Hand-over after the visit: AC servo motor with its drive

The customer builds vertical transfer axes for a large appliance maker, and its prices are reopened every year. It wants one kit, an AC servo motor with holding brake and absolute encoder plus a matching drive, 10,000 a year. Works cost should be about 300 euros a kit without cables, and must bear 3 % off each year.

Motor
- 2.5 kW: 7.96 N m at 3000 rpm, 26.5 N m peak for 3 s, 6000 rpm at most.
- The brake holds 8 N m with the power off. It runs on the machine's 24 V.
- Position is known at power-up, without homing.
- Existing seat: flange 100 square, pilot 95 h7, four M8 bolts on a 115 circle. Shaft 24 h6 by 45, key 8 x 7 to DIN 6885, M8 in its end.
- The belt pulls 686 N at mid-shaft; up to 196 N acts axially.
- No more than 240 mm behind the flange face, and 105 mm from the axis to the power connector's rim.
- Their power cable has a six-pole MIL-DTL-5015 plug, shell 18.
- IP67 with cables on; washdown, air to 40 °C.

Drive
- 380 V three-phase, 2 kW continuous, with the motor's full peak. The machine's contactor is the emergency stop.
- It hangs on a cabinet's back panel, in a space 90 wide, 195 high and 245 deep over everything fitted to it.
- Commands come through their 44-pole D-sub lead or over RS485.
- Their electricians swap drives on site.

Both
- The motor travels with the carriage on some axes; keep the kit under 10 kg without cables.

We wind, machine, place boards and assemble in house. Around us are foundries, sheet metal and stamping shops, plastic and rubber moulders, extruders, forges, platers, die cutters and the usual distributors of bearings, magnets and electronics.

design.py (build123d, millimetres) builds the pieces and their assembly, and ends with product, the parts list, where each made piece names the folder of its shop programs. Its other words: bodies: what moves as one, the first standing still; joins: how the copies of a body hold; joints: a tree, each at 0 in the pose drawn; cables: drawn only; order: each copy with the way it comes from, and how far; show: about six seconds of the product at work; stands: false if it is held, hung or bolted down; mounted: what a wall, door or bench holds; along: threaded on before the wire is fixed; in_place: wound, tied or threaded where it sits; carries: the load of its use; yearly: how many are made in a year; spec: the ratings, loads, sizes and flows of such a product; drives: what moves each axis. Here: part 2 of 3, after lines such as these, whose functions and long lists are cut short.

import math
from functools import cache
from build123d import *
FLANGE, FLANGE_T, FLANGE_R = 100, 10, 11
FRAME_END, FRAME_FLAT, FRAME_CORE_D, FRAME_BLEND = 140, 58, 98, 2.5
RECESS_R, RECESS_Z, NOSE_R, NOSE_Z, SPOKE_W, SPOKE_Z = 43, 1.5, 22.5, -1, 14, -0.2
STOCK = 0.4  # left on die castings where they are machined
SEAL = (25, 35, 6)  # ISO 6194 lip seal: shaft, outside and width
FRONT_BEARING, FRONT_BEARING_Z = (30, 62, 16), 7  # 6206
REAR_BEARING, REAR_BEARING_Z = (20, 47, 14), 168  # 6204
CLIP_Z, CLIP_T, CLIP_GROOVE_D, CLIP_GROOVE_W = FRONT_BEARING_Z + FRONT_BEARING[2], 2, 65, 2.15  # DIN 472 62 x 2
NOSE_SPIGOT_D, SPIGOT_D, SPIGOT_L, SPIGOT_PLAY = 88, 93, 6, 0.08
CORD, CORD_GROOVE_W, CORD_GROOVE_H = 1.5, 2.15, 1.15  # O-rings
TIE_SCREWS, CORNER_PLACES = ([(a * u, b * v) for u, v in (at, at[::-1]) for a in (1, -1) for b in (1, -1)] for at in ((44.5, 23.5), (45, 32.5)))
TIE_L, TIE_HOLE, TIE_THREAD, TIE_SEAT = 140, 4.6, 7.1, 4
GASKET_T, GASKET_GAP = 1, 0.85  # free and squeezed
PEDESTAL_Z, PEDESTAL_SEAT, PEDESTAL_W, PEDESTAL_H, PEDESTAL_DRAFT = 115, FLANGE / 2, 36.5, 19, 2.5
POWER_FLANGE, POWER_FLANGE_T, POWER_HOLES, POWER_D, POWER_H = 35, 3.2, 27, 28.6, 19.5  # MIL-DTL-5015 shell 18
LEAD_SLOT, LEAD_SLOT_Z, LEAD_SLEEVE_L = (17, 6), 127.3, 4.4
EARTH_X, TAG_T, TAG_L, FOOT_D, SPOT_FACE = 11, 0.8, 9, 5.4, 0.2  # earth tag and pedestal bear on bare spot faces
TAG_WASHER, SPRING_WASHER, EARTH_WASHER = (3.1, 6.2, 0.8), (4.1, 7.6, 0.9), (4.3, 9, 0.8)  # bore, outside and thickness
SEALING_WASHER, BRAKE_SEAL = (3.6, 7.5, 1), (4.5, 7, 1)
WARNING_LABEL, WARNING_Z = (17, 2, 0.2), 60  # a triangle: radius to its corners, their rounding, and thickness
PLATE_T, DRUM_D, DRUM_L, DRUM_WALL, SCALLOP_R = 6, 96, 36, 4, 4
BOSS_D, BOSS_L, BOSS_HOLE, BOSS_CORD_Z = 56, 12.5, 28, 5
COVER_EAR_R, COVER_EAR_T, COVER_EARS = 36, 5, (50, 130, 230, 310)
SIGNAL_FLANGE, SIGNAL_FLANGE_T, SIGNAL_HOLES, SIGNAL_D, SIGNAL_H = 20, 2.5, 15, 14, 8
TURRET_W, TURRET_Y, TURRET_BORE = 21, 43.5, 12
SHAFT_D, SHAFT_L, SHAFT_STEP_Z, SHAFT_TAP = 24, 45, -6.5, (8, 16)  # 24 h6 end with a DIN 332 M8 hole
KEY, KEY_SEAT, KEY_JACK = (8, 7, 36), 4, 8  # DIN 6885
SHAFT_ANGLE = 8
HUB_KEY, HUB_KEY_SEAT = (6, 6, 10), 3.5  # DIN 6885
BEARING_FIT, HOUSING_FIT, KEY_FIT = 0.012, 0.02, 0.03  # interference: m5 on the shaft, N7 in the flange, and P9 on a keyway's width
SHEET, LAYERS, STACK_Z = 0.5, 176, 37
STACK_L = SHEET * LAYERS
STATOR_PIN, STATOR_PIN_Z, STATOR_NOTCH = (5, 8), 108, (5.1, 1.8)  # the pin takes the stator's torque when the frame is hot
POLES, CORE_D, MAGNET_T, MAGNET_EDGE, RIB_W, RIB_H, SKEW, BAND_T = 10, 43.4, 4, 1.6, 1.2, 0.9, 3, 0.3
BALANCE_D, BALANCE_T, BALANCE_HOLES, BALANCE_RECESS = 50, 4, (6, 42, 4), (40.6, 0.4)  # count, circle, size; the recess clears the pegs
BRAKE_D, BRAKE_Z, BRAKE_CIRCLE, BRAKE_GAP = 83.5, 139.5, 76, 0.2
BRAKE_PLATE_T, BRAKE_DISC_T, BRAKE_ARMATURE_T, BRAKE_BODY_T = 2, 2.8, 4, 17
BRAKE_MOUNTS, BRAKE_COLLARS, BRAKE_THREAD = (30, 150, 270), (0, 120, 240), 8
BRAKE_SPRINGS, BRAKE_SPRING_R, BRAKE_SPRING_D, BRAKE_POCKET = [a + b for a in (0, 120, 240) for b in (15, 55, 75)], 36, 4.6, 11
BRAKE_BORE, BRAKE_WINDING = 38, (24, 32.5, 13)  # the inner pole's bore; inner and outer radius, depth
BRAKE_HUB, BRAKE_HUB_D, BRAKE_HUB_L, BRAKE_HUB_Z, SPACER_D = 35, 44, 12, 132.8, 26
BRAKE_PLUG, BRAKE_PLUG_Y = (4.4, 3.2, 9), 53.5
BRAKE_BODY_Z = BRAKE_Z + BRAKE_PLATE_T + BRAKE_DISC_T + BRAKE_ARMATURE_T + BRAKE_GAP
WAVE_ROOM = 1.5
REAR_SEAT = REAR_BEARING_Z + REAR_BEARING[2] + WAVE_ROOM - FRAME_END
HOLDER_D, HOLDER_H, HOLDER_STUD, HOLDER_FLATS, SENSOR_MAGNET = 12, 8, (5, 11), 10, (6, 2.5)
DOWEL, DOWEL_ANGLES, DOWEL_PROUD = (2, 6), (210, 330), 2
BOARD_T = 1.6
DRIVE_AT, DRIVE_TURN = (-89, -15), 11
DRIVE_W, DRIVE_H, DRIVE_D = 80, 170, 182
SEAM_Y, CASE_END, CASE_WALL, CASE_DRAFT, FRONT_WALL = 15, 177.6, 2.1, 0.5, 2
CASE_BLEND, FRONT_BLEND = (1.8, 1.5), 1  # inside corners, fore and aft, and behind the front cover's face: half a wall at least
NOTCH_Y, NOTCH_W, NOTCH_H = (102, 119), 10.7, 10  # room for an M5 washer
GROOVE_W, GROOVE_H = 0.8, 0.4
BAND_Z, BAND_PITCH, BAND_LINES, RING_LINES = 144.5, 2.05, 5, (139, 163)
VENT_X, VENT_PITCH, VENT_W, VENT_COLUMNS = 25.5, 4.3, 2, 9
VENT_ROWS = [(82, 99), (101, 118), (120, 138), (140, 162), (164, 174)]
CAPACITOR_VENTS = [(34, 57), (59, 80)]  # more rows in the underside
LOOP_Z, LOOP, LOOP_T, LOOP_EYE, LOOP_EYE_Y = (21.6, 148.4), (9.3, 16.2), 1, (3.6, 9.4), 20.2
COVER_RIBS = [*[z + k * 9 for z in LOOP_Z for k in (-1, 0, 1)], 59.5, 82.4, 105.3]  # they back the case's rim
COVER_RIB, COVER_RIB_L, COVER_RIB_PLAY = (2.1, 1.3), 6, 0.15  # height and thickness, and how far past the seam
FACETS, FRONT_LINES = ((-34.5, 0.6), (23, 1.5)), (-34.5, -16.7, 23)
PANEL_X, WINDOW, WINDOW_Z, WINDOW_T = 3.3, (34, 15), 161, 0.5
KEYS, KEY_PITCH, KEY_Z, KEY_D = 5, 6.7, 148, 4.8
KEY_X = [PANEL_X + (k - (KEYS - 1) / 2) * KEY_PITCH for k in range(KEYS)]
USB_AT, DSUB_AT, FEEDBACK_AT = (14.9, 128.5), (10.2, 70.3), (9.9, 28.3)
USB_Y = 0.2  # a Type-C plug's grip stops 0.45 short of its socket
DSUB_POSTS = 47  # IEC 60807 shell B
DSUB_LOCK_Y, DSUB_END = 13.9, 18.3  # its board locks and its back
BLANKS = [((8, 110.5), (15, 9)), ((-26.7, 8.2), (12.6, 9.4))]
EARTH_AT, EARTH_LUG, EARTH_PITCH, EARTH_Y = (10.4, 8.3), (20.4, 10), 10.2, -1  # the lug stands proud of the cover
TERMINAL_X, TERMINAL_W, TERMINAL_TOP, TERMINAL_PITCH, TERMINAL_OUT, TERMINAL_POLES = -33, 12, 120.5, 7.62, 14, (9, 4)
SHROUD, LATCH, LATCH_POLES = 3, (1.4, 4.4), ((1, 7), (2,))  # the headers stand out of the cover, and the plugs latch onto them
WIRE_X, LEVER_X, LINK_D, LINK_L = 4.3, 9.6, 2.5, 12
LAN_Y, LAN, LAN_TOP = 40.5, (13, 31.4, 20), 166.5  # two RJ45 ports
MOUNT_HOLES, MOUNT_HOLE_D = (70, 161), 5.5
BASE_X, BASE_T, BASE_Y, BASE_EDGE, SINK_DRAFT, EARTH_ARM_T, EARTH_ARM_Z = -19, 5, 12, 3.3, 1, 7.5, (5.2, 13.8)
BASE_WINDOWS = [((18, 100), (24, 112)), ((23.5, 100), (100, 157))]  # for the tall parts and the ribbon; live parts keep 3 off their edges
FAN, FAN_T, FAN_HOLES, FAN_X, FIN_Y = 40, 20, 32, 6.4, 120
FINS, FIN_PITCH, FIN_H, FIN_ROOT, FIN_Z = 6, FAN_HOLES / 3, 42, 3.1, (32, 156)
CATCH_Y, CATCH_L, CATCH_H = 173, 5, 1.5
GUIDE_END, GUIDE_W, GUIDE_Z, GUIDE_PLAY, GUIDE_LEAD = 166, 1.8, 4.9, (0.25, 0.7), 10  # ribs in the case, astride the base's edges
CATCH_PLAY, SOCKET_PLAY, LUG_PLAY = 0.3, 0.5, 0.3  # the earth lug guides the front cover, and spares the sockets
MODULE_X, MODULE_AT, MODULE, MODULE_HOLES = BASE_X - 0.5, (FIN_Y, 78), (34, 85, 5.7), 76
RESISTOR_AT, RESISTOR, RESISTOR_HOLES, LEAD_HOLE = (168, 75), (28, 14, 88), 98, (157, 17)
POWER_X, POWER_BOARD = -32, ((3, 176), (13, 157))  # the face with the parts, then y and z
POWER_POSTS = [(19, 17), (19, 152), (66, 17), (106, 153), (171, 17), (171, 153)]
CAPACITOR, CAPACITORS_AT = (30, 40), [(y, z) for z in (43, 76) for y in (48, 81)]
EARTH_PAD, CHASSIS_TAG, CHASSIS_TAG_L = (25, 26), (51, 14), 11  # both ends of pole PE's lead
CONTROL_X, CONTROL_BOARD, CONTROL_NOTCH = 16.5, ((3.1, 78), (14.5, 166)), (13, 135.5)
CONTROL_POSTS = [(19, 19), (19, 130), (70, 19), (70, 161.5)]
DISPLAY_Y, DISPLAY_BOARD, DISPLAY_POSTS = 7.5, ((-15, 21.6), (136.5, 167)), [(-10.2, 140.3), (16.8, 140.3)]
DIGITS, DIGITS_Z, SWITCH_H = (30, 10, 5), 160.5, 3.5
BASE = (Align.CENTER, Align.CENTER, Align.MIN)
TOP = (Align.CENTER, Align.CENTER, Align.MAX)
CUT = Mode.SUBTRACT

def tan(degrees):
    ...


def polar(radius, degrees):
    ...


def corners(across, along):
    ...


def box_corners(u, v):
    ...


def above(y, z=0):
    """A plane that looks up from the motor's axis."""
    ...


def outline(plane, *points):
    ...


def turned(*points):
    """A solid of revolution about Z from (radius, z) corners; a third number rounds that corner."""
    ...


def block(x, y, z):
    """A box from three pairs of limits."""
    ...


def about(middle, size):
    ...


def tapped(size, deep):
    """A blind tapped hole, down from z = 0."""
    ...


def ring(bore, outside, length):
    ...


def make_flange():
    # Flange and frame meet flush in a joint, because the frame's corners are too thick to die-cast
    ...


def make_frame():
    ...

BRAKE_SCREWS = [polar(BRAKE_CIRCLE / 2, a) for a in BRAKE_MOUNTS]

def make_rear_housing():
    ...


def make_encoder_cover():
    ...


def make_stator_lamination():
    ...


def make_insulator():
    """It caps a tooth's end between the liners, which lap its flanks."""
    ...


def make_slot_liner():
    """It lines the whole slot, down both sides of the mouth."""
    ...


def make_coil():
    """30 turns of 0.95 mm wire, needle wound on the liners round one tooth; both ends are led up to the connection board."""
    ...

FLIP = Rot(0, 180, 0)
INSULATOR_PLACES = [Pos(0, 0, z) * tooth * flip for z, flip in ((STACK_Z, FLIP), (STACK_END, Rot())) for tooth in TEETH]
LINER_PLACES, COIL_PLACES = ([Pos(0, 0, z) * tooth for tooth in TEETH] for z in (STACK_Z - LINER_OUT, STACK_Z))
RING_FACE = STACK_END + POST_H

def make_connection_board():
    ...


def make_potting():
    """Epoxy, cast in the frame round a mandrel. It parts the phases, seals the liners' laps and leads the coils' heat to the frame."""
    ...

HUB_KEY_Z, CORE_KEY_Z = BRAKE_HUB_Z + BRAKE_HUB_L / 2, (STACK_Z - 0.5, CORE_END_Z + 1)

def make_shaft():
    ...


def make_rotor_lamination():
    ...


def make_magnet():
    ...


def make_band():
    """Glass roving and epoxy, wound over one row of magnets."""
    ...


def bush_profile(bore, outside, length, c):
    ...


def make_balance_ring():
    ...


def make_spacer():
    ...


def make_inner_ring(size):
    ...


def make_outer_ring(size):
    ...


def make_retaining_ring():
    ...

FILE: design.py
def make_wave_washer():
    thick, rise = 0.5, WAVE_ROOM + 0.2 - 0.5
    rims = [Edge.make_spline([Vector(*polar(r, a), rise / 2 * (1 + math.cos(math.radians(3 * a)))) for a in range(0, 360, 10)], periodic=True) for r in (20, 23.2)]
    with BuildPart() as washer:
        add(Solid.extrude(Face.make_surface_from_curves(*rims), (0, 0, thick)))
    return washer.part


def make_lip_seal():
    lip, outside, width = SEAL[0] / 2 - 0.15, SEAL[1] / 2 + 0.1, SEAL[2]
    return turned((lip + 0.1, 0), (lip + 1.4, 0.4), (lip + 2.2, 0.9), (lip + 3, 0.9), (lip + 3.4, 0), (outside, 0), (outside, width), (outside - 1.4, width), (outside - 1.4, 2),
                  (lip + 1.9, 2), (lip + 1.9, width - 0.8), (lip + 0.7, width - 0.8), (lip, width - 1.8), (lip + 0.8, 2), (lip + 0.1, 0.6))


def make_o_ring(seat):
    with BuildPart() as cord:
        Torus(seat / 2 - CORD_GROOVE_H + CORD / 2, CORD / 2)
    return cord.part


def make_output_key():
    width, high, length = KEY
    with BuildPart() as key:
        with BuildSketch():
            SlotOverall(2 * length, width, rotation=90)
            split(bisect_by=Plane.XZ)
        extrude(amount=high)
        chamfer(key.edges().group_by(Axis.Z)[-1], 0.4)
        with Locations((0, -KEY_JACK, high)):
            CounterSinkHole(1.5, 1.9, high, 90)
    return key.part


def make_spring_pin():
    size, length = STATOR_PIN
    with BuildPart() as pin:
        add(turned(*bush_profile(size - 2, size + 0.08, length, 0.4)))
        Box(0.6, size, length, align=(Align.CENTER, Align.MIN, Align.MIN), mode=CUT)
    return pin.part


def make_lead_sleeve():
    with BuildPart() as sleeve:
        with BuildSketch():
            SlotOverall(*LEAD_SLOT)
            SlotOverall(LEAD_SLOT[0] - 1, LEAD_SLOT[1] - 1, mode=CUT)
        extrude(amount=-LEAD_SLEEVE_L)
    return sleeve.part


def make_hub_key():
    with BuildPart() as key:
        with BuildSketch():
            SlotOverall(HUB_KEY[2], HUB_KEY[0], rotation=90)
        extrude(amount=HUB_KEY[1])
    return key.part


def hub_square(play):
    with BuildSketch() as sketch:
        Rectangle(BRAKE_HUB + play, BRAKE_HUB + play, rotation=45)
        Circle((BRAKE_HUB_D + play) / 2, mode=Mode.INTERSECT)
    return sketch.sketch


def make_brake_hub():
    with BuildPart() as hub:
        extrude(hub_square(0), amount=BRAKE_HUB_L)
        chamfer(hub.edges().group_by(Axis.Z)[-1], 0.5)
        with BuildSketch():
            Circle(REAR_BEARING[0] / 2 + 0.025)
            Rectangle(HUB_KEY[0] + KEY_FIT, REAR_BEARING[0] / 2 + 2.8, align=(Align.CENTER, Align.MIN))
        extrude(amount=BRAKE_HUB_L, mode=CUT)
    return hub.part


def make_brake_disc():
    with BuildPart() as disc:
        with BuildSketch():
            Circle(34)
            add(hub_square(0.15), mode=CUT)
        extrude(amount=BRAKE_DISC_T)
        chamfer(disc.faces().sort_by(Axis.Z)[0].inner_wires()[0].edges(), 0.5)
    return disc.part


def brake_plate_outline(bore, notches=()):
    with BuildSketch() as sketch:
        Circle(BRAKE_D / 2 - 0.25)
        Circle(bore / 2, mode=CUT)
        for angle, width in ((90, 7.8), *notches):  # the first is for the leads
            SlotCenterPoint(polar(BRAKE_CIRCLE / 2 + 4, angle), polar(BRAKE_CIRCLE / 2, angle), width, mode=CUT)
    return sketch.sketch


def make_brake_plate():
    with BuildPart() as plate:
        extrude(brake_plate_outline(BRAKE_HUB_D + 4), amount=BRAKE_PLATE_T)
        with Locations(*[Location((*polar(BRAKE_CIRCLE / 2, a), 0), (180, 0, 0)) for a in BRAKE_COLLARS]):
            CounterSinkHole(1.6, 3.36, BRAKE_PLATE_T, 90)
    return plate.part


def make_brake_armature():
    """It covers both poles of the body; a recess clears the hub's end."""
    with BuildPart() as armature:
        extrude(brake_plate_outline(BRAKE_BORE, [(a, 6.1) for a in BRAKE_COLLARS]), amount=BRAKE_ARMATURE_T)
        Cylinder(BRAKE_HUB_D / 2 + 0.5, 1, align=BASE, mode=CUT)
    return armature.part


def make_brake_body():
    with BuildPart() as body:
        add(ring(BRAKE_BORE, BRAKE_D, BRAKE_BODY_T))
        chamfer(body.faces().sort_by(Axis.Z)[-1].outer_wire().edges(), 0.5)
        add(ring(2 * BRAKE_WINDING[0], 2 * BRAKE_WINDING[1], BRAKE_WINDING[2]), mode=CUT)
        for radius, angles, size, deep in ((BRAKE_CIRCLE / 2, BRAKE_COLLARS, 3, 10), (BRAKE_SPRING_R, BRAKE_SPRINGS, BRAKE_SPRING_D + 0.4, BRAKE_POCKET)):
            with Locations(*[polar(radius, a) for a in angles]):
                Cylinder(size / 2, deep, align=BASE, mode=CUT)
        with Locations(*[(x, y, BRAKE_BODY_T) for x, y in BRAKE_SCREWS]):
            add(tapped(4, BRAKE_THREAD), mode=CUT)
        add(block((-3.5, 3.5), (BRAKE_D / 2 - 4, BRAKE_D), (0, BRAKE_BODY_T)), mode=CUT)  # way for the leads
        add(block((-2, 2), (BRAKE_WINDING[1] - 1, BRAKE_D), (BRAKE_WINDING[2] - 4, BRAKE_WINDING[2])), mode=CUT)
    return body.part


def make_brake_plug():
    """Both halves, mated; the rib keys them."""
    wide, high, long = BRAKE_PLUG
    with BuildPart() as plug:
        Box(wide, high, long)
        with Locations((0, high / 2)):
            Box(1.2, 1, long / 2)
    return plug.part


def flange_plate(size, holes, hole, bore, thick):
    with BuildPart() as plate:
        with BuildSketch():
            RectangleRounded(size, size, (size - holes) / 2 - 0.5)
            Circle(bore / 2, mode=CUT)
            with Locations(*corners(holes, holes)):
                Circle(hole / 2, mode=CUT)
        extrude(amount=thick)
    return plate.part


def make_power_shell():
    outside, bore, top, pitch = POWER_D / 2, 12, POWER_FLANGE_T + POWER_H, 25.4 / 18
    crests = [p for k in range(10) for z in [POWER_FLANGE_T + 1.8 + k * pitch] for p in ((outside - 0.7, z), (outside, z + 0.4 * pitch), (outside, z + 0.6 * pitch))]
    with BuildPart() as shell:
        add(flange_plate(POWER_FLANGE, POWER_HOLES, 3.3, 2 * bore, POWER_FLANGE_T))
        add(turned((bore, POWER_FLANGE_T), (outside - 0.7, POWER_FLANGE_T), *crests, (outside - 0.9, top - 3.4), (outside - 0.9, top - 0.5), (outside - 1.4, top), (bore + 0.3, top), (bore, top - 0.3)))
        add(block((-1, 1), (bore - 1.2, bore + 0.5), (POWER_FLANGE_T + 3, top - 1.5)))  # polarising key
    return shell.part


POWER_PINS = [*[polar(7, a) for a in (-90, -162, -18)], (0, 0), polar(7, 54), polar(7, 126)]  # U, V, W, earth, brake plus and minus


def make_power_insert():
    with BuildPart() as insert:
        with Locations((0, 0, -5)):
            Cylinder(12, 8 + POWER_FLANGE_T, align=BASE)
        for pins, size in ((POWER_PINS[:4], 2.4), (POWER_PINS[4:], 1.6)):  # contact sizes 12 and 16
            with Locations(*[(x, y, -9) for x, y in pins]):
                Cylinder(size / 2, 6 + POWER_FLANGE_T + POWER_H, align=BASE)
    return insert.part


SIGNAL_PINS = [polar(3.2, a) for a in range(0, 360, 60)]  # round the screen's pin


def make_signal_connector():
    outside, top = SIGNAL_D / 2, SIGNAL_FLANGE_T + SIGNAL_H
    with BuildPart() as connector:
        add(flange_plate(SIGNAL_FLANGE, SIGNAL_HOLES, 2.7, 8, SIGNAL_FLANGE_T))
        add(turned((0, -6), (5.4, -6), (5.4, 0), (outside, 0), (outside, top - 4.5), (outside - 0.5, top - 4.2), (outside - 0.5, top - 3), (outside, top - 2.7), (outside, top - 0.4),
                   (outside - 0.4, top), (outside - 1.3, top), (outside - 1.3, SIGNAL_FLANGE_T + 1), (0, SIGNAL_FLANGE_T + 1)))
        add(block((-0.8, 0.8), (outside - 2.2, outside - 1), (SIGNAL_FLANGE_T, top - 0.6)))  # polarising key
        with Locations((0, 0, -8), *[(x, y, -8) for x, y in SIGNAL_PINS]):
            Cylinder(0.5, 6 + top, align=BASE)
    return connector.part


def make_ring_terminal(screw, length):
    with BuildPart() as tag:
        with BuildSketch():
            Circle(screw)
            Rectangle(length, screw + 0.2, align=(Align.MIN, Align.CENTER))
            Circle(screw / 2 + 0.1, mode=CUT)
        extrude(amount=TAG_T)
    return tag.part


def make_cap_screw(size, length):
    head, socket = {2.5: (4.5, 2), 3: (5.5, 2.5), 4: (7, 3)}[size]
    with BuildPart() as screw:
        add(turned((0, -length), (0.38 * size, -length), (size / 2, 0.12 * size - length), (size / 2, 0), (head / 2, 0), (head / 2, 0.9 * size), (head / 2 - 0.09 * size, size), (0, size)))
        with BuildSketch(Plane.XY.offset(size)):
            RegularPolygon(socket / 2, 6, major_radius=False)
        extrude(amount=-0.55 * size, mode=CUT)
    return screw.part


def make_pan_screw(size, length, point=0.0):
    head, high = {2.2: (4.2, 1.8), 2.5: (5, 2.1), 3: (5.6, 2.4), 4: (8, 3.1)}[size]
    tip = [(0.1 * size, -length), (size / 2, point - length)] if point else [(0.38 * size, -length), (size / 2, 0.12 * size - length)]
    with BuildPart() as screw:
        add(turned((0, -length), *tip, (size / 2, 0), (head / 2, 0), (head / 2, 0.45 * high), (0.43 * head, 0.8 * high), (0.3 * head, high), (0, high)))
        with BuildSketch(Plane.XY.offset(high)):
            Rectangle(0.54 * head, 0.12 * head)
            Rectangle(0.12 * head, 0.54 * head)
        extrude(amount=-0.6 * high, mode=CUT)
    return screw.part


def make_countersunk_screw(length):
    with BuildPart() as screw:
        add(turned((0, -length), (1.2, -length), (1.5, 0.3 - length), (1.5, -1.86), (3.36, 0), (0, 0)))
        with BuildSketch():
            RegularPolygon(1, 6, major_radius=False)
        extrude(amount=-1.3, mode=CUT)
    return screw.part


def make_dowel():
    with BuildPart() as dowel:
        Cylinder(DOWEL[0] / 2, DOWEL[1], align=BASE)
        chamfer(dowel.edges().filter_by(GeomType.CIRCLE), 0.3)
    return dowel.part


def make_warning_label():
    radius, blend, thick = WARNING_LABEL
    with BuildPart() as label:
        with BuildSketch() as sketch:
            RegularPolygon(radius, 3, rotation=90)
            fillet(sketch.vertices(), blend)
        extrude(amount=thick)
    return label.part


def make_sensor_magnet():
    with BuildPart() as magnet:
        Cylinder(SENSOR_MAGNET[0] / 2, SENSOR_MAGNET[1], align=BASE)
        chamfer(magnet.edges().filter_by(GeomType.CIRCLE), 0.15)
    return magnet.part


# ---------------------------------------------------------------- drive: case
def front(y):
    """A plane at that depth whose sketch has the drive's X and Z."""
    return Plane.XZ.offset(-y)


def four_corners(shape):
    """A shape at the upper right of the drive, and its mirror images."""
    pair = [shape, shape.mirror(Plane.YZ)]
    return pair + [s.mirror(Plane.XY.offset(DRIVE_H / 2)) for s in pair]


def case_notch():
    """The step that bares a mounting hole."""
    x, z, side = DRIVE_W / 2 - NOTCH_W, DRIVE_H - NOTCH_H, DRIVE_W / 2
    with BuildPart() as notch:
        extrude(outline(Plane.YZ, (NOTCH_Y[0], DRIVE_H), (NOTCH_Y[1], z), (CASE_END, z), (CASE_END, DRIVE_H)), amount=side, dir=(1, 0, 0))
        extrude(outline(front(SEAM_Y), (x, DRIVE_H), (x + 0.3, z), (side, z), (side, DRIVE_H)), amount=CASE_END, dir=(0, 1, 0), mode=Mode.INTERSECT)
    return notch.part


def guide_ribs():
    """Two ribs above and two below lead the case along the heat sink's base to its catches."""
    waist, (fore, aft) = NOTCH_Y[1], GUIDE_PLAY
    with BuildPart() as rib:
        with BuildSketch(Plane.XY.offset(1.5)):
            Polygon((fore, waist), (fore + GUIDE_W, waist), (fore + GUIDE_W - 0.45, GUIDE_END), (fore + GUIDE_W - 0.8, GUIDE_END), (aft - 0.1, GUIDE_END - GUIDE_LEAD), align=None)
        extrude(amount=GUIDE_Z - 1.5)
        split(bisect_by=Plane((0, waist, GUIDE_Z), z_dir=(0, -tan(CASE_DRAFT), -1)))
    one = Pos(BASE_T / 2, 0, 0) * rib.part
    return [Pos(BASE_X + BASE_T / 2, 0, 0) * r for r in four_corners(one)]


def room_corners(room):
    """The edges of a part of the case's inside where two walls meet; its open ends and the notches' inner edges stay."""
    ends = room.edges().group_by(Axis.Y)
    return [e for e in room.edges() if e not in ends[0] + ends[-1] and not e.is_interior]


@cache
def case_rooms():
    """The front and the rear part of the case's inside; they narrow toward the end of the notches' ramps."""
    waist, middle = NOTCH_Y[1], (0, DRIVE_H / 2)
    wall = CASE_WALL + (waist - SEAM_Y) * tan(CASE_DRAFT)
    x, z = DRIVE_W / 2 - NOTCH_W - 2.1, DRIVE_H - NOTCH_H - 2.1
    with BuildPart() as ramp:
        for y, inward, low in ((waist - 20, x + 0.3, z + 20 * NOTCH_H / (waist - NOTCH_Y[0])), (waist, x, z)):
            with BuildSketch(front(y)):
                with Locations((inward, low)):
                    Rectangle(15, 15, align=Align.MIN)
        loft(ruled=True)
    with BuildPart() as fore:
        with BuildSketch(front(SEAM_Y)):
            with Locations(middle):
                Rectangle(DRIVE_W - 2 * CASE_WALL, DRIVE_H - 2 * CASE_WALL)
        extrude(amount=SEAM_Y - waist, taper=CASE_DRAFT)
        add(four_corners(ramp.part), mode=CUT)
        fillet(room_corners(fore), CASE_BLEND[0])
    with BuildPart() as aft:
        ease = (CASE_END - waist) * tan(CASE_DRAFT)
        with BuildSketch(front(CASE_END)):
            with Locations(middle):
                Rectangle(DRIVE_W - 2 * (wall - ease), 2 * (z + ease) - DRIVE_H)
                Rectangle(2 * (x + ease), DRIVE_H - 2 * (wall - ease))
        extrude(amount=CASE_END - waist, taper=CASE_DRAFT)
        fillet(room_corners(aft), CASE_BLEND[1])
        add(guide_ribs(), mode=CUT)
    return fore.part, aft.part


def vent_x(column):
    return about(VENT_X - column * VENT_PITCH, VENT_W)


CATCH_X = (BASE_X - GUIDE_PLAY[1], BASE_X + BASE_T + GUIDE_PLAY[1])


@cache
def case_roof_cuts(top):
    """Grooves, vents and openings of the top, or of the underside."""
    through, skin, floor = (DRIVE_H - 4, DRIVE_H), (DRIVE_H - GROOVE_H, DRIVE_H), DRIVE_H - NOTCH_H
    cuts = [block(vent_x(c), rows, through) for c in range(VENT_COLUMNS) for rows in VENT_ROWS]
    cuts += [block(CATCH_X, (CATCH_Y - CATCH_L, CATCH_Y), through), case_notch(), case_notch().mirror(Plane.YZ)]
    wall = DRIVE_W / 2 - NOTCH_W  # the upright grooves run on up the notches' walls
    cuts += [block((s * (wall - GROOVE_H / 2), s * (wall + 1)), about(y, GROOVE_W), (floor, DRIVE_H)) for s in (1, -1) for y in RING_LINES]
    if not top:
        cuts += [block(vent_x(c), rows, through) for c in range(VENT_COLUMNS + 3) for rows in CAPACITOR_VENTS if c > 2]
        return [c.mirror(Plane.XY.offset(DRIVE_H / 2)) for c in cuts]
    for c in range(-2, 15):
        if c != VENT_COLUMNS:  # a plain band parts the vents from the grooves
            cuts.append(block(vent_x(c), (SEAM_Y + 4, VENT_ROWS[-1][1] if 0 <= c < 13 else NOTCH_Y[0] - 3), skin))
    cuts += [block(vent_x(-2), VENT_ROWS[0], through), *[block(vent_x(c), (51, 64), through) for c in (11, 12)]]
    cuts += [block([s * x for x in vent_x(-2)], rows, (floor - 3, floor)) for s in (1, -1) for rows in VENT_ROWS[2:]]
    return cuts + [block((CONTROL_X - LAN[0] - SOCKET_PLAY, CONTROL_X + SOCKET_PLAY), about(LAN_Y, LAN[1] + 2 * SOCKET_PLAY), through)]


@cache
def case_side_cuts():
    """Grooves and snap seats of the right side."""
    side = DRIVE_W / 2
    skin = (side - GROOVE_H, side)
    cuts = [block(skin, about(y, GROOVE_W), (NOTCH_H, DRIVE_H - NOTCH_H)) for y in RING_LINES]
    for k in range(BAND_LINES):
        cuts.append(block(skin, (SEAM_Y + LOOP[0], RING_LINES[k in (0, BAND_LINES - 1)]), about(BAND_Z + k * BAND_PITCH, GROOVE_W)))
    for z in LOOP_Z:
        floor, (y0, y1) = side - LOOP_T - 0.15, about(LOOP_EYE_Y, LOOP_EYE[0] - 2 * CATCH_PLAY)
        with BuildPart() as seat:
            with BuildSketch(Plane.YZ.offset(floor)):
                with Locations((SEAM_Y, z)):
                    RectangleRounded(2 * LOOP[0] + 0.8, LOOP[1] + 0.8, 1.6)
                split(bisect_by=Plane.YZ.offset(SEAM_Y))
            extrude(amount=side - floor)
            extrude(outline(Plane.XY.offset(z), (floor, y0), (floor + 0.8, y1 - 1), (floor + 0.8, y1), (floor, y1)), amount=LOOP_EYE[1] / 2 - 0.3, both=True, mode=CUT)
        cuts.append(seat.part)
    return cuts


def make_case():
    with BuildPart() as case:
        add(block(about(0, DRIVE_W), (SEAM_Y, CASE_END), (0, DRIVE_H)))
        add(case_rooms(), mode=CUT)
        add(case_roof_cuts(True) + case_roof_cuts(False), mode=CUT)
        add(case_side_cuts() + [c.mirror(Plane.YZ) for c in case_side_cuts()], mode=CUT)
    return case.part


def front_cover_body(wall):
    """The front cover's outside, or with a wall its room."""
    side, (left, right) = DRIVE_W / 2, FACETS
    with BuildPart() as body:
        with BuildSketch(front(SEAM_Y)):
            with Locations((0, DRIVE_H / 2)):
                Rectangle(DRIVE_W - 2 * wall, DRIVE_H - 2 * wall)
        extrude(amount=SEAM_Y - wall, taper=0.7)
        for s, (x, back) in ((-1, left), (1, right)):
            extrude(outline(Plane.XY, (x, wall), (s * side, wall + back), (s * side, wall - 1), (x, wall - 1)), amount=DRIVE_H, dir=(0, 0, 1), mode=CUT)
        if wall:
            fillet([e for e in body.edges() if e.bounding_box().size.Y > SEAM_Y / 2], CASE_BLEND[0])
            rims = [e for e in body.edges() if e.bounding_box().max.Y < SEAM_Y / 2]
            fillet([e for e in rims if not any(abs(e.center().X - x) < 0.1 for x, _ in FACETS)], FRONT_BLEND)
    return body.part


TERMINAL_Z = [TERMINAL_TOP - (k + 0.5) * TERMINAL_PITCH for k in range(sum(TERMINAL_POLES))]


def front_openings():
    tall = sum(TERMINAL_POLES) * TERMINAL_PITCH
    with BuildSketch(front(0)) as sketch:
        with Locations((PANEL_X, DIGITS_Z)):
            Rectangle(DIGITS[0], DIGITS[1])
        with Locations(*[(x, KEY_Z) for x in KEY_X]):
            Circle(KEY_D / 2 + 0.2)
        with Locations((USB_AT[0] - 0.5, USB_AT[1])):
            RectangleRounded(6.4, 11.4, 2.2)
        with Locations(DSUB_AT):
            RectangleRounded(10.6, DSUB_POSTS + 8.4, 4)
        with Locations(FEEDBACK_AT):
            Rectangle(15, 10.4)
            Rectangle(20.6, 6)
        with Locations(EARTH_AT):
            RectangleRounded(EARTH_LUG[0] + 2 * LUG_PLAY, EARTH_LUG[1] + 2 * LUG_PLAY, 1)
        with Locations((TERMINAL_X + TERMINAL_W / 2, TERMINAL_TOP - tall / 2)):
            Rectangle(TERMINAL_W + 2 * SOCKET_PLAY, tall + 2 * SOCKET_PLAY)
        with Locations(*[(TERMINAL_X + TERMINAL_W, TERMINAL_Z[first + k]) for first, poles in zip((0, TERMINAL_POLES[0]), LATCH_POLES) for k in poles]):
            Rectangle(2 * (LATCH[0] + SOCKET_PLAY), LATCH[1] + 2 * SOCKET_PLAY)
    return sketch.sketch


def front_lines():
    """Grooves in the face: three upright lines, the keys' fields and two blanked openings."""
    top = WINDOW_Z - WINDOW[1] / 2
    with BuildSketch(front(0)) as sketch:
        with Locations(*[(x, DRIVE_H / 2) for x in FRONT_LINES]):
            Rectangle(GROOVE_W, DRIVE_H)
        with Locations(*[(x + KEY_PITCH / 2, top - 5.2) for x in (KEY_X[0] - KEY_PITCH, *KEY_X)]):
            Rectangle(0.6, 10.4)
        with Locations(*[(x, BAND_Z + k * BAND_PITCH) for x in (FRONT_LINES[1] + 1.6, FRONT_LINES[2] - 1.4) for k in (0, BAND_LINES - 1)]):
            Rectangle(3.2, GROOVE_W)
        for at, size in BLANKS:
            with Locations(at):
                RectangleRounded(size[0] + GROOVE_W, size[1] + GROOVE_W, 1.4)
                RectangleRounded(size[0] - GROOVE_W, size[1] - GROOVE_W, 0.6, mode=CUT)
    return sketch.sketch


LOOP_INSIDE = Plane((DRIVE_W / 2 - LOOP_T - 0.1, SEAM_Y, 0), z_dir=(1, -tan(0.7), 0))  # drafted


def snap_loop(z):
    with BuildPart() as loop:
        with BuildSketch(Plane.YZ.offset(DRIVE_W / 2)):
            with Locations((SEAM_Y, z)):
                RectangleRounded(2 * LOOP[0], LOOP[1], 1.2)
            split(bisect_by=Plane.YZ.offset(SEAM_Y))
            with Locations((LOOP_EYE_Y, z)):
                Rectangle(*LOOP_EYE, mode=CUT)
        extrude(amount=-LOOP_T - 0.1)
        split(bisect_by=LOOP_INSIDE)
    return loop.part


def cover_rib(z):
    """It reaches into the case, so that a hand's grip can't press the barbs out of the loops."""
    (high, thick), wall, rim, end = COVER_RIB, DRIVE_W / 2 - FRONT_WALL + 0.5, DRIVE_W / 2 - CASE_WALL - COVER_RIB_PLAY, SEAM_Y + COVER_RIB_L
    with BuildPart() as rib:
        with BuildSketch(Plane.XY.offset(z)):
            Polygon((rim - high - 0.3, FRONT_WALL - 0.2), (wall, FRONT_WALL - 0.2), (wall, SEAM_Y - 0.5), (rim, SEAM_Y - 0.5), (rim - 0.1, end - 1.5), (rim - 0.9, end), (rim - high, end), align=None)
        extrude(amount=thick, both=True)
        with BuildSketch(front(end)):
            with Locations((rim, z)):
                Rectangle(4 * high, thick - 0.2)
        extrude(amount=end, taper=-0.6, mode=Mode.INTERSECT)
    return rib.part


def make_front_cover():
    side = DRIVE_W / 2
    with BuildPart() as cover:
        add(front_cover_body(0))
        add(front_cover_body(FRONT_WALL), mode=CUT)
        with Locations(*[front(FRONT_WALL) * Pos(x, z) for x, z in DISPLAY_POSTS]):
            Cone(2.3, 2.4, DISPLAY_Y - FRONT_WALL, align=TOP)
        with Locations(*[front(DISPLAY_Y) * Pos(x, z) for x, z in DISPLAY_POSTS]):
            Cone(0.93, 0.87, DISPLAY_Y - FRONT_WALL + 0.4, align=BASE, mode=CUT)
        extrude(front_openings(), amount=-FRONT_WALL - FRONT_BLEND, mode=CUT)
        extrude(front_lines(), amount=-GROOVE_H, mode=CUT)
        add(block(about(PANEL_X, WINDOW[0] + 0.3), (0, WINDOW_T + 0.1), about(WINDOW_Z, WINDOW[1] + 0.3)), mode=CUT)
        right = [*map(snap_loop, LOOP_Z), *map(cover_rib, COVER_RIBS)]
        add(right + [shape.mirror(Plane.YZ) for shape in right])
        for s in (1, -1):
            for k in (0, BAND_LINES - 1):
                add(block((s * (side - GROOVE_H - 0.1), s * side), (0, SEAM_Y - 0.6), about(BAND_Z + k * BAND_PITCH, GROOVE_W)), mode=CUT)
    return cover.part


def make_window():
    with BuildPart() as window:
        with BuildSketch():
            RectangleRounded(*WINDOW, 0.6)
        extrude(amount=WINDOW_T)
    return window.part


KEY_WEB, KEY_GAP, KEY_PROUD, KEY_FOOT_X = 0.8, 0.15, 1.2, 16.9


def make_key_strip():
    """Z points out of the drive; z = 0 lies on the back of the front cover."""
    with BuildPart() as strip:
        with BuildSketch():
            RectangleRounded(KEYS * KEY_PITCH + 3, 7.6, 1)
        extrude(amount=-KEY_WEB)
        with GridLocations(KEY_PITCH, 0, KEYS, 1):
            Cone(KEY_D / 2, KEY_D / 2 - 0.1, FRONT_WALL + KEY_PROUD, align=BASE)
            Cone(1.2, 1.5, DISPLAY_Y - SWITCH_H - FRONT_WALL - KEY_GAP, align=TOP)
        with Locations((KEY_FOOT_X, 0), (-KEY_FOOT_X, 0)):  # feet, squeezed by the board, hold the strip off the switches
            Cone(0.9, 1.15, DISPLAY_Y - FRONT_WALL + 0.3, align=TOP)
        fillet(strip.edges().group_by(Axis.Z)[-1], 0.6)
    return strip.part


# ---------------------------------------------------------------- drive: chassis
FIN_YS = [FIN_Y - FAN_HOLES / 2 + k * FIN_PITCH for k in range(FINS)]
FIN_X = BASE_X + BASE_T
FAN_SEAT = Pos(FIN_X, FIN_Y, FIN_Z[0]) * Rot(0, -SINK_DRAFT, 0) * Pos(FAN_X - FIN_X, 0, 0) * Rot(180, 0, 0)  # Z looks down from the fins' drafted ends
FAN_SCREWS = corners(FAN_HOLES, FAN_HOLES)[::2]
MODULE_SCREWS = [(MODULE_AT[0], z) for z in about(MODULE_AT[1], MODULE_HOLES)]
RESISTOR_SCREWS = [(RESISTOR_AT[0], z) for z in about(RESISTOR_AT[1], RESISTOR_HOLES)]
EARTH_SCREWS = [(x, EARTH_AT[1]) for x in about(EARTH_AT[0], EARTH_PITCH)]
MOUNTS = [(x, z + DRIVE_H / 2) for x, z in corners(*MOUNT_HOLES)]
PAD = (MODULE[0] + 4, MODULE[1] + 4)
GATE_LAND = about(BASE_X, 24), (CASE_END + 0.3, DRIVE_D - 0.1)  # where the runner is trimmed off the back plate


def side(x):
    """A plane at that x whose sketch has the drive's Y and Z."""
    return Plane.YZ.offset(x)


def mount_pins():
    """The cored holes by which the drive hangs on its panel."""
    return [front(DRIVE_D) * Pos(x, z) * Cone(MOUNT_HOLE_D / 2 + 0.3, MOUNT_HOLE_D / 2, DRIVE_D - CASE_END, align=BASE, mode=Mode.PRIVATE) for x, z in MOUNTS]


def earth_pins():
    return [front(EARTH_Y) * Pos(x, z) * Cone(1.25, 1.5, 8, align=TOP, mode=Mode.PRIVATE) for x, z in EARTH_SCREWS]

@cache
def heat_sink_casting():
    middle = DRIVE_H / 2
    with BuildPart() as casting:
        with BuildSketch(side(BASE_X)):  # the base, with a catch for the case above and below
            with Locations(((BASE_Y + CASE_END) / 2 + 1, middle)):
                Rectangle(CASE_END - BASE_Y + 2, DRIVE_H - 2 * BASE_EDGE)
            for s in (1, -1):
                edge = middle + s * (middle - BASE_EDGE)
                Polygon((CATCH_Y - CATCH_L + 0.2, edge), (CATCH_Y - 1.4, edge + s * CATCH_H), (CATCH_Y - CATCH_PLAY, edge + s * CATCH_H), (CATCH_Y - CATCH_PLAY, edge), align=None)
        extrude(amount=BASE_T, taper=2)
        for (y0, y1), (z0, z1) in BASE_WINDOWS:
            with BuildSketch(side(FIN_X)):
                with Locations(((y0 + y1) / 2, (z0 + z1) / 2)):
                    RectangleRounded(y1 - y0 + 0.8, z1 - z0 + 0.8, 2.4)
            extrude(amount=-BASE_T, taper=4.5, mode=CUT)
        with Locations(side(BASE_X) * Pos(*LEAD_HOLE)):  # for the fan's plug
            Cone(4.2, 4.6, BASE_T, align=BASE, mode=CUT)
        for s in (1, -1):  # the back plate thins toward both edges
            with BuildSketch(side(BASE_X)):
                with Locations((CASE_END + 4, middle)):
                    Rectangle(8, DRIVE_H)
            extrude(amount=s * DRIVE_W / 2 - BASE_X, taper=0.7)
        with BuildSketch(side(FIN_X)):
            with Locations(*[(y, sum(FIN_Z) / 2) for y in FIN_YS]):
                Rectangle(FIN_ROOT, FIN_Z[1] - FIN_Z[0])
            with Locations(*[(y, FIN_Z[0] + 5.5) for y in about(FIN_Y, FAN_HOLES)]):  # two fins thicken for the fan's screws
                Rectangle(7, 11)
        extrude(amount=FIN_H, taper=SINK_DRAFT)
        with Locations(*[side(FIN_X) * Pos(y, z) for y, z in CONTROL_POSTS]):
            Cone(3.6, 3, CONTROL_X + STOCK - FIN_X, align=BASE)
        with Locations(*[side(BASE_X) * Pos(y, z) for y, z in POWER_POSTS]):
            Cone(3.1, 3.5, BASE_X - POWER_X + STOCK, align=TOP)
        with BuildSketch(side(BASE_X)):
            with Locations(MODULE_AT):
                RectangleRounded(*PAD, 3)
        extrude(amount=MODULE_X - STOCK - BASE_X, taper=10)
        # the arm that carries the earth lug to the front
        with BuildSketch(side(BASE_X)):
            with Locations((BASE_Y, sum(EARTH_ARM_Z) / 2)):
                Rectangle(2 * EARTH_ARM_T, EARTH_ARM_Z[1] - EARTH_ARM_Z[0])
        extrude(amount=EARTH_AT[0] + EARTH_LUG[0] / 2 + 0.5 - BASE_X, taper=SINK_DRAFT)
        split(bisect_by=front(BASE_Y + 0.2), keep=Keep.BOTTOM)
        split(bisect_by=front(DRIVE_D), keep=Keep.TOP)
        with BuildSketch(front(BASE_Y + 0.2)):
            with Locations(EARTH_AT):
                RectangleRounded(EARTH_LUG[0], EARTH_LUG[1] - 1.2, 1.2)
        extrude(amount=BASE_Y + 0.2 - EARTH_Y, taper=1.5)
        add(block(*GATE_LAND, (DRIVE_H - 1, DRIVE_H)))
        add(mount_pins() + earth_pins(), mode=CUT)
    return casting.part


def make_heat_sink():
    with BuildPart() as sink:
        add(heat_sink_casting())
        add(block((MODULE_X - 1, MODULE_X), about(MODULE_AT[0], PAD[0]), about(MODULE_AT[1], PAD[1])), mode=CUT)
        for x, posts, turn in ((CONTROL_X, CONTROL_POSTS, 0), (POWER_X, POWER_POSTS, 180)):
            with Locations(*[side(x) * Pos(y, z) * Rot(turn, 0, 0) for y, z in posts]):
                Cylinder(4, 1, align=BASE, mode=CUT)
                add(tapped(3, 7.5), mode=CUT)
        for size, screws in ((4, [*MODULE_SCREWS, CHASSIS_TAG]), (3, RESISTOR_SCREWS)):
            with Locations(*[side(FIN_X) * Pos(y, z) for y, z in screws]):
                Cylinder(size / 2, BASE_T + 1, align=TOP, mode=CUT)
        with Locations(*[front(EARTH_Y) * Pos(x, z) for x, z in EARTH_SCREWS]):
            add(tapped(4, 8), mode=CUT)
        with Locations(*[FAN_SEAT * Pos(x, y) for x, y in FAN_SCREWS]):
            add(tapped(3, 6), mode=CUT)
    return sink.part


SHEET_Y, SHEET_Z, SHEET_T = (MODULE_AT[0] - PAD[0] / 2, 160), (24, 148), 0.5
CAPACITOR_SHIELD, CAPACITORS_MIDDLE = 68, [sum(v) / len(v) for v in zip(*CAPACITORS_AT)]


def make_insulating_sheet():
    with BuildPart() as sheet:
        with BuildSketch() as sketch:
            Polygon(*box_corners(SHEET_Y, SHEET_Z), align=None)
            with Locations((MODULE_AT[0] - 1, MODULE_AT[1])):
                Rectangle(PAD[0] + 2.6, PAD[1] + 0.6, mode=CUT)
            fillet(sketch.vertices(), 3)
        extrude(amount=SHEET_T)
    return sheet.part


def make_capacitor_shield():
    """It parts the live cans from the control board, and ties their ends together."""
    with BuildPart() as shield:
        with BuildSketch():
            RectangleRounded(CAPACITOR_SHIELD, CAPACITOR_SHIELD, 10)
        extrude(amount=SHEET_T)
    return shield.part


def plain_board(corner_points, holes, hole):
    with BuildPart() as board:
        with BuildSketch() as sketch:
            Polygon(*corner_points, align=None)
            fillet(sketch.vertices(), 1)
            with Locations(*holes):
                Circle(hole / 2, mode=CUT)
        extrude(amount=BOARD_T)
    return board.part


POWER_OUTLINE, DISPLAY_OUTLINE = box_corners(*POWER_BOARD), box_corners(*DISPLAY_BOARD)
CONTROL_OUTLINE = [(-y, z) for y, z in (*box_corners(*CONTROL_BOARD)[:3], (CONTROL_NOTCH[0], CONTROL_BOARD[1][1]), CONTROL_NOTCH, (CONTROL_BOARD[0][0], CONTROL_NOTCH[1]))]
CONTROL_HOLES, DSUB_LOCKS = [(-y, z) for y, z in CONTROL_POSTS], [(-DSUB_LOCK_Y, z) for z in about(DSUB_AT[1], DSUB_POSTS)]


POLE_Y, POWER_PIN, CAPACITOR_PINS, ACCESS_D = 9, 1.6, (10, 2), 9  # holes for the heavy leads and the module's screws
# Leads are clipped to stand 2 behind the power board, which leaves 1.4 to the case.
MODULE_ROWS = about(MODULE_AT[0], MODULE[0] - 1)
MODULE_LEGS = [(MODULE_ROWS[0], MODULE_AT[1] + (4.5 - k) * TERMINAL_PITCH) for k in range(10)]


def make_power_board():
    with BuildPart() as board:
        add(plain_board(POWER_OUTLINE, POWER_POSTS, 3.2))
        with Locations(*MODULE_LEGS, *[(POLE_Y, z) for z in TERMINAL_Z]):
            Cylinder(POWER_PIN / 2, BOARD_T, align=BASE, mode=CUT)
        with Locations(EARTH_PAD, *[(y, v) for y, z in CAPACITORS_AT for v in about(z, CAPACITOR_PINS[0])]):
            Cylinder(CAPACITOR_PINS[1] / 2, BOARD_T, align=BASE, mode=CUT)
        with Locations(*MODULE_SCREWS):
            Cylinder(ACCESS_D / 2, BOARD_T, align=BASE, mode=CUT)
    return board.part


def make_control_board():
    return plain_board(CONTROL_OUTLINE, CONTROL_HOLES + DSUB_LOCKS, 3.2)


def make_display_board():
    return plain_board(DISPLAY_OUTLINE, DISPLAY_POSTS, 2.4)


LINK_R, SLEEVE_D, SLEEVE_L = 3, 3.3, 6  # the sleeve reaches down into the plug's funnels


def hairpin(leg, outside, bore=0):
    half = TERMINAL_PITCH / 2
    with BuildPart() as link:
        with BuildLine() as path:
            FilletPolyline((0, leg, half), (0, 0, half), (0, 0, -half), (0, leg, -half), radius=LINK_R)
        with BuildSketch(Plane((0, leg, half), z_dir=(0, -1, 0))):
            Circle(outside / 2)
            if bore:
                Circle(bore / 2, mode=CUT)
        sweep(path=path.line)
    return link.part


def make_terminal_link():
    return hairpin(LINK_L, LINK_D)


def make_link_sleeve():
    return hairpin(SLEEVE_L, SLEEVE_D, LINK_D)


# ---------------------------------------------------------------- drive: bought parts
def make_terminal_plug(poles, latched):
    """X from the header's left side, Y from the drive's front, Z down from the first pole's edge."""
    heights, skin = [-(k + 0.5) * TERMINAL_PITCH for k in range(poles)], (TERMINAL_W - 0.6, TERMINAL_W)
    with BuildPart() as plug:
        add(block((0, TERMINAL_W), (-TERMINAL_OUT, -SHROUD), (0.05 - poles * TERMINAL_PITCH, -0.05)))
        chamfer(plug.edges().filter_by(Axis.Z).group_by(Axis.Y)[0], 0.5)
        add(block((2, TERMINAL_W - 1.5), (-SHROUD, 7), (1 - poles * TERMINAL_PITCH, -1)))
        for z in heights:
            with Locations(front(-TERMINAL_OUT) * Pos(WIRE_X, z)):
                CounterBoreHole(LINK_D / 2 - 0.02, 2.4, 5, 11)  # the spring grips the wire
            add(block(about(LEVER_X, 2.4), (-TERMINAL_OUT, 6 - TERMINAL_OUT), about(z, 4)), mode=CUT)
            add([block(skin, (3.5 - TERMINAL_OUT, 6 - TERMINAL_OUT), about(z, 4.6)), block(skin, (7 - TERMINAL_OUT, 9 - TERMINAL_OUT), about(z, 2.4))], mode=CUT)
        add([block((TERMINAL_W, TERMINAL_W + LATCH[0]), (-SHROUD - 1.6, 1), about(heights[k], LATCH[1])) for k in latched])
    return plug.part


def make_terminal_header(poles):
    with BuildPart() as header:
        add(block((0, TERMINAL_W), (-SHROUD, BASE_Y - 1), (0.05 - poles * TERMINAL_PITCH, -0.05)))
        chamfer(header.edges().group_by(Axis.Y)[0], 0.3)
        add(block((2, TERMINAL_W - 1.5), (-SHROUD, 7), (1 - poles * TERMINAL_PITCH, -1)), mode=CUT)
        add(block((0, POWER_X - TERMINAL_X), (POWER_BOARD[0][0] - 0.2, BASE_Y), (-poles * TERMINAL_PITCH, 0)), mode=CUT)  # its mouth overhangs the board's edge
    return header.part


def make_lever():
    with BuildPart() as lever:
        add(block(about(0, 2.44), (-1, 5.5), about(0, 4.04)))
        extrude(outline(Plane.XY, (-1.2, -0.5), (-1.2, -3.6), (0.4, -4.8), (3.2, -3.6), (7.4, -0.4), (8.4, -0.8), (9.2, 0.2), (8.9, 1), (16, 8.4), (17.4, 8.6), (17.2, 10.6), (15.2, 10.4),
                        (6.4, 1.6), (2.6, -1.4), (1.2, -1.4), (1.2, -0.5)), amount=2.2, both=True)
    return lever.part


def make_blanking_pin():
    with BuildPart() as pin:
        with Locations(Plane.XZ):
            Cylinder(LINK_D / 2, 10, align=TOP)
            Cone(LINK_D / 2, 2.3, 3, align=BASE)
        add(block((-0.7, 0.7), (-25, -2), (-2.3, 2.3)))
    return pin.part


def d_outline(plane, inset):
    """The D of a shell B socket, upright."""
    with BuildSketch(plane) as sketch:
        Trapezoid(38.4 - 2 * inset, 7.9 - 2 * inset, 80, rotation=-90)
        fillet(sketch.vertices(), 2.4 - inset)
    return sketch.sketch


def make_dsub_shell():
    with BuildPart() as shell:
        with BuildSketch(front(FRONT_WALL + 0.1)):
            RectangleRounded(12.5, 53, 1)
        extrude(amount=-0.9)
        extrude(d_outline(front(FRONT_WALL + 0.1), 0), amount=6.2)
        with BuildSketch(front(FRONT_WALL + 0.1)):
            with Locations((0, DSUB_POSTS / 2), (0, -DSUB_POSTS / 2)):
                RegularPolygon(2.4, 6, major_radius=False, rotation=30)
                Circle(1.3, mode=CUT)
        extrude(amount=7)
        extrude(d_outline(front(FRONT_WALL + 1), 0.5), amount=8, mode=CUT)
    return shell.part


def make_dsub_insert():
    with BuildPart() as insert:
        add(block((-6.2, CONTROL_X - DSUB_AT[0]), (FRONT_WALL + 1, DSUB_END), (-26.5, 26.5)))
        with Locations(*[side(CONTROL_X - DSUB_AT[0]) * Pos(DSUB_LOCK_Y, z) for z in about(0, DSUB_POSTS)]):  # board locks
            Cylinder(1.55, BOARD_T + 1.4, align=BASE)
        extrude(d_outline(front(FRONT_WALL + 1), 0.5), amount=7.2)
        with BuildSketch(front(FRONT_WALL - 6.2)):
            for x, count, shift in ((-1.98, 15, -0.57), (0, 15, 0.57), (1.98, 14, 0.57)):
                with Locations((x, shift)):
                    with GridLocations(0, 2.29, 1, count):
                        Circle(0.55)
        extrude(amount=-4, mode=CUT)
    return insert.part


def make_feedback_socket():
    half = CONTROL_X - FEEDBACK_AT[0]
    with BuildPart() as socket:
        for inset, back, mode in ((0, 14, Mode.ADD), (0.6, 7, CUT)):
            a, b = half - inset, 3.6 - inset
            extrude(outline(front(-1.8), (-a, -b), (a - 2.4, -b), (a, 2 - b), (a, b - 2), (a - 2.4, b), (-a, b)), amount=back + 1.8, dir=(0, 1, 0), mode=mode)
        add(block((-3.6, 2.8), (-0.5, 7), (-0.9, 0.9)))
    return socket.part


def make_usb_socket():
    with BuildPart() as socket:
        with BuildSketch(front(USB_Y)):
            RectangleRounded(2 * (CONTROL_X - USB_AT[0]), 8.9, 1.2)
        extrude(amount=-9)
        with BuildSketch(front(USB_Y)):
            RectangleRounded(2.56, 8.34, 0.9)  # USB Type-C
            Rectangle(0.7, 6.7, mode=CUT)
        extrude(amount=-6.2, mode=CUT)
    return socket.part


LAN_PORTS, LAN_MOUTH = about(LAN_Y, LAN[1] / 2), (8, 11.8)


def make_lan_socket():
    with BuildPart() as socket:
        Box(*LAN, align=TOP)
        with GridLocations(0, LAN[1] / 2, 1, 2):
            Box(*LAN_MOUTH, 14, align=TOP, mode=CUT)
    return socket.part


def make_dust_plug():
    with BuildPart() as plug:
        Box(*LAN_MOUTH, 8, align=TOP)
        Box(LAN_MOUTH[0] + 3, LAN_MOUTH[1] + 2.4, 1.5, align=BASE)
        Box(3, 6, 5.5, align=BASE)
        with Locations((0, 0, 5.5)):
            Box(4.6, 9, 1.2, align=BASE)
    return plug.part


def make_fan():
    with BuildPart() as fan:
        with BuildSketch():
            RectangleRounded(FAN, FAN, 3.5)
            Circle(FAN / 2 - 1.2, mode=CUT)
            with Locations(*corners(FAN_HOLES, FAN_HOLES)):
                Circle(1.7, mode=CUT)
        extrude(amount=FAN_T)
        Cylinder(10, FAN_T - 1.5, align=BASE)
        for turn in (0, 90):
            Box(FAN - 1, 2, 2, rotation=(0, 0, turn), align=BASE)
        with Locations((0, 0, FAN_T / 2 + 0.5)):
            with PolarLocations(13, 5):
                Box(8.4, 15, 0.8, rotation=(55, 0, 0))
    return fan.part


def make_grommet():
    bore, groove, barb, lip, thick = 2.5, 4.2, 4.7, 5.5, 1.5
    with BuildPart() as grommet:
        add(turned((bore, -thick), (groove - 0.4, -thick), (barb, 0), (groove, 0), (groove, BASE_T), (lip, BASE_T), (lip, BASE_T + thick, 0.8), (bore, BASE_T + thick)))
        add(block(about(0, 0.2), (0, lip), (-thick, BASE_T + thick)), mode=CUT)  # slit, to go on behind the fan's plug
    return grommet.part


def make_power_module():
    """Z rises from the face that lies on the heat sink."""
    wide, long, thick = MODULE
    with BuildPart() as module:
        with BuildSketch():
            RectangleRounded(wide, long, 2)
            with Locations((0, MODULE_HOLES / 2), (0, -MODULE_HOLES / 2)):
                Circle(2.25, mode=CUT)
        extrude(amount=thick)
        for s in (1, -1):  # the rows of pins
            add(block((s * (wide / 2 - 1), s * wide / 2), about(0, long - 8), (thick, MODULE_X - POWER_X)))
    return module.part


def make_capacitor():
    radius, high = CAPACITOR[0] / 2, CAPACITOR[1]
    with BuildPart() as capacitor:
        add(turned((0, 0), (radius, 0), (radius, 3), (radius - 0.8, 4), (radius, 5), (radius, high - 1), (radius - 1, high), (0, high)))
        with GridLocations(0, CAPACITOR_PINS[0], 1, 2):
            Box(0.8, 1.5, 4, align=TOP)
    return capacitor.part


def make_resistor():
    high, wide, long = RESISTOR
    with BuildPart() as resistor:
        Box(wide, RESISTOR_HOLES + 10, 1.5, align=BASE)
        Box(wide, long, high, align=BASE)
        with Locations((0, RESISTOR_HOLES / 2), (0, -RESISTOR_HOLES / 2)):
            Cylinder(1.7, 1.5, align=BASE, mode=CUT)
    return resistor.part


def make_digits():
    with BuildPart() as digits:
        Box(*DIGITS, align=BASE)
    return digits.part


def make_switch():
    with BuildPart() as switch:
        Box(3.5, 6, SWITCH_H - 0.8, align=BASE)
        Box(1.5, 2.8, SWITCH_H, align=BASE)
    return switch.part


# ---------------------------------------------------------------- places
MOTOR = Plane((0, 0, FLANGE / 2), x_dir=(-1, 0, 0), z_dir=(0, 1, 0)).location
ROTOR = MOTOR * Rot(0, 0, -SHAFT_ANGLE)
DRIVE = Pos(*DRIVE_AT) * Rot(0, 0, DRIVE_TURN)
COVER_Z = FRAME_END + DRUM_L
PEDESTAL_Y = PEDESTAL_SEAT + GASKET_GAP
POWER_Y = PEDESTAL_Y + PEDESTAL_H + GASKET_GAP
SIGNAL_Y = TURRET_Y + GASKET_GAP
SQUEEZE = (GASKET_T - GASKET_GAP) / 2
TAG_Y = PEDESTAL_SEAT - SPOT_FACE
PACKS = [Pos(0, 0, STACK_Z + STACK_L / 2) * flip for flip in (FLIP, Rot())]
ROWS = [pack * Rot(0, 0, SKEW / 2) for pack in PACKS]
POWER_FACE = DRIVE * side(POWER_X).location
CONTROL_BACK = DRIVE * Plane((CONTROL_X + BOARD_T, 0, 0), x_dir=(0, -1, 0), z_dir=(-1, 0, 0)).location
DISPLAY_FACE = DRIVE * front(DISPLAY_Y).location
LINK = DRIVE * Pos(TERMINAL_X + WIRE_X, -TERMINAL_OUT - 1.5, sum(TERMINAL_Z[5:7]) / 2)
CHASSIS_SEAT = DRIVE * side(FIN_X).location * Pos(*CHASSIS_TAG)
TERMINALS = [DRIVE * Pos(TERMINAL_X, 0, TERMINAL_TOP - k * TERMINAL_POLES[0] * TERMINAL_PITCH) for k in range(2)]


def along(z, x=0, y=0):
    return MOTOR * Pos(x, y, z)


def on_top(y, z):
    return MOTOR * above(y, z).location


if __name__ == "__main__":
    stator_lamination, rotor_lamination, insulator, slot_liner, coil = make_stator_lamination(), make_rotor_lamination(), make_insulator(), make_slot_liner(), make_coil()
    magnet, band, balance_ring, lever, dust_plug, capacitor, switch = make_magnet(), make_band(), make_balance_ring(), make_lever(), make_dust_plug(), make_capacitor(), make_switch()
    brake_spring, brake_collar = ring(BRAKE_SPRING_D - 1.6, BRAKE_SPRING_D, BRAKE_POCKET + BRAKE_GAP), ring(3.2, 6, BRAKE_BODY_Z - BRAKE_Z - BRAKE_PLATE_T)
    tie_screw, brake_screw, cover_screw, pedestal_screw, signal_screw = (make_cap_screw(*s) for s in ((4, TIE_L), (4, 12), (3, 10), (3, 30), (2.5, 8)))
    encoder_screw, board_screw, fan_screw, earth_screw, module_screw, resistor_screw = (make_pan_screw(*s) for s in ((2.5, 14), (3, 8), (3, 25), (4, 8), (4, 12), (3, 6)))
    plate_screw, display_screw, earth_washer, spring_washer = make_countersunk_screw(16), make_pan_screw(2.2, 6.5, 1.8), ring(*EARTH_WASHER), ring(*SPRING_WASHER)
    sealing_washer, brake_seal, dowel = ring(*SEALING_WASHER), ring(*BRAKE_SEAL), make_dowel()
    assembly = Compound(children=[
        MOTOR * make_frame(),  # Frame-1
        MOTOR * make_flange(),  # Flange-1
        along(FRAME_END) * make_rear_housing(),  # Rear housing-1
        along(COVER_Z) * make_encoder_cover(),  # Encoder cover-1
        along(NOSE_Z) * make_lip_seal(),  # Lip seal-1
        along(FRONT_BEARING_Z) * make_outer_ring(FRONT_BEARING),  # Front bearing outer-1
        along(FRONT_BEARING_Z) * make_inner_ring(FRONT_BEARING),  # Front bearing inner-1
        along(CLIP_Z) * make_retaining_ring(),  # Retaining ring-1
        along(REAR_BEARING_Z) * make_outer_ring(REAR_BEARING),  # Rear bearing outer-1
        along(REAR_BEARING_Z) * make_inner_ring(REAR_BEARING),  # Rear bearing inner-1
        along(FRAME_END + REAR_SEAT) * FLIP * make_wave_washer(),  # Wave washer-1
        along(FLANGE_T + SPIGOT_L / 2) * make_o_ring(NOSE_SPIGOT_D),  # Flange O-ring-1
        along(FRAME_END - SPIGOT_L / 2) * make_o_ring(SPIGOT_D),  # Housing O-ring-1
        along(COVER_Z + BOSS_CORD_Z) * make_o_ring(BOSS_D),  # Cover O-ring-1
        *[along(FRAME_END + TIE_SEAT, x, y) * tie_screw for x, y in TIE_SCREWS],  # Tie screw
        *[along(COVER_Z + COVER_EAR_T, *polar(COVER_EAR_R, a)) * cover_screw for a in COVER_EARS],  # Cover screw
        *[along(STACK_Z + k * SHEET) * stator_lamination for k in range(LAYERS)],  # Stator lamination
        *[MOTOR * place * insulator for place in INSULATOR_PLACES],  # Insulator
        *[MOTOR * place * slot_liner for place in LINER_PLACES],  # Slot liner
        *[MOTOR * place * coil for place in COIL_PLACES],  # Coil
        along(RING_FACE) * make_connection_board(),  # Connection board-1
        MOTOR * make_potting(),  # Potting-1
        ROTOR * make_shaft(),  # Shaft-1
        ROTOR * above(SHAFT_D / 2 - KEY_SEAT, -SHAFT_L).location * make_output_key(),  # Output key-1
        *[ROTOR * pack * Pos(0, 0, STACK_L / 2 + BALANCE_T) * FLIP * balance_ring for pack in PACKS],  # Balance ring
        *[ROTOR * pack * Pos(0, 0, k * SHEET) * rotor_lamination for pack in PACKS for k in range(LAYERS // 2)],  # Rotor lamination
        *[ROTOR * row * Rot(0, 0, k * 360 / POLES) * magnet for row in ROWS for k in range(POLES)],  # Magnet
        *[ROTOR * row * band for row in ROWS],  # Band
        ROTOR * above(REAR_BEARING[0] / 2 - HUB_KEY_SEAT, HUB_KEY_Z).location * make_hub_key(),  # Hub key-1
        ROTOR * Pos(0, 0, BRAKE_HUB_Z) * make_brake_hub(),  # Brake hub-1
        ROTOR * Pos(0, 0, BRAKE_HUB_Z + BRAKE_HUB_L) * make_spacer(),  # Spacer-1
        ROTOR * Pos(0, 0, BRAKE_Z + BRAKE_PLATE_T) * make_brake_disc(),  # Brake disc-1
        along(BRAKE_Z) * make_brake_plate(),  # Brake plate-1
        along(BRAKE_BODY_Z - BRAKE_GAP - BRAKE_ARMATURE_T) * make_brake_armature(),  # Brake armature-1
        along(BRAKE_BODY_Z) * make_brake_body(),  # Brake body-1
        along(BRAKE_BODY_Z + 0.5) * ring(2 * BRAKE_WINDING[0], 2 * BRAKE_WINDING[1], BRAKE_WINDING[2] - 0.5),  # Brake coil-1
        *[along(BRAKE_BODY_Z - BRAKE_GAP, *polar(BRAKE_SPRING_R, a)) * brake_spring for a in BRAKE_SPRINGS],  # Brake spring
        *[along(BRAKE_Z + BRAKE_PLATE_T, *polar(BRAKE_CIRCLE / 2, a)) * brake_collar for a in BRAKE_COLLARS],  # Brake collar
        *[along(BRAKE_Z, *polar(BRAKE_CIRCLE / 2, a)) * FLIP * plate_screw for a in BRAKE_COLLARS],  # Brake plate screw
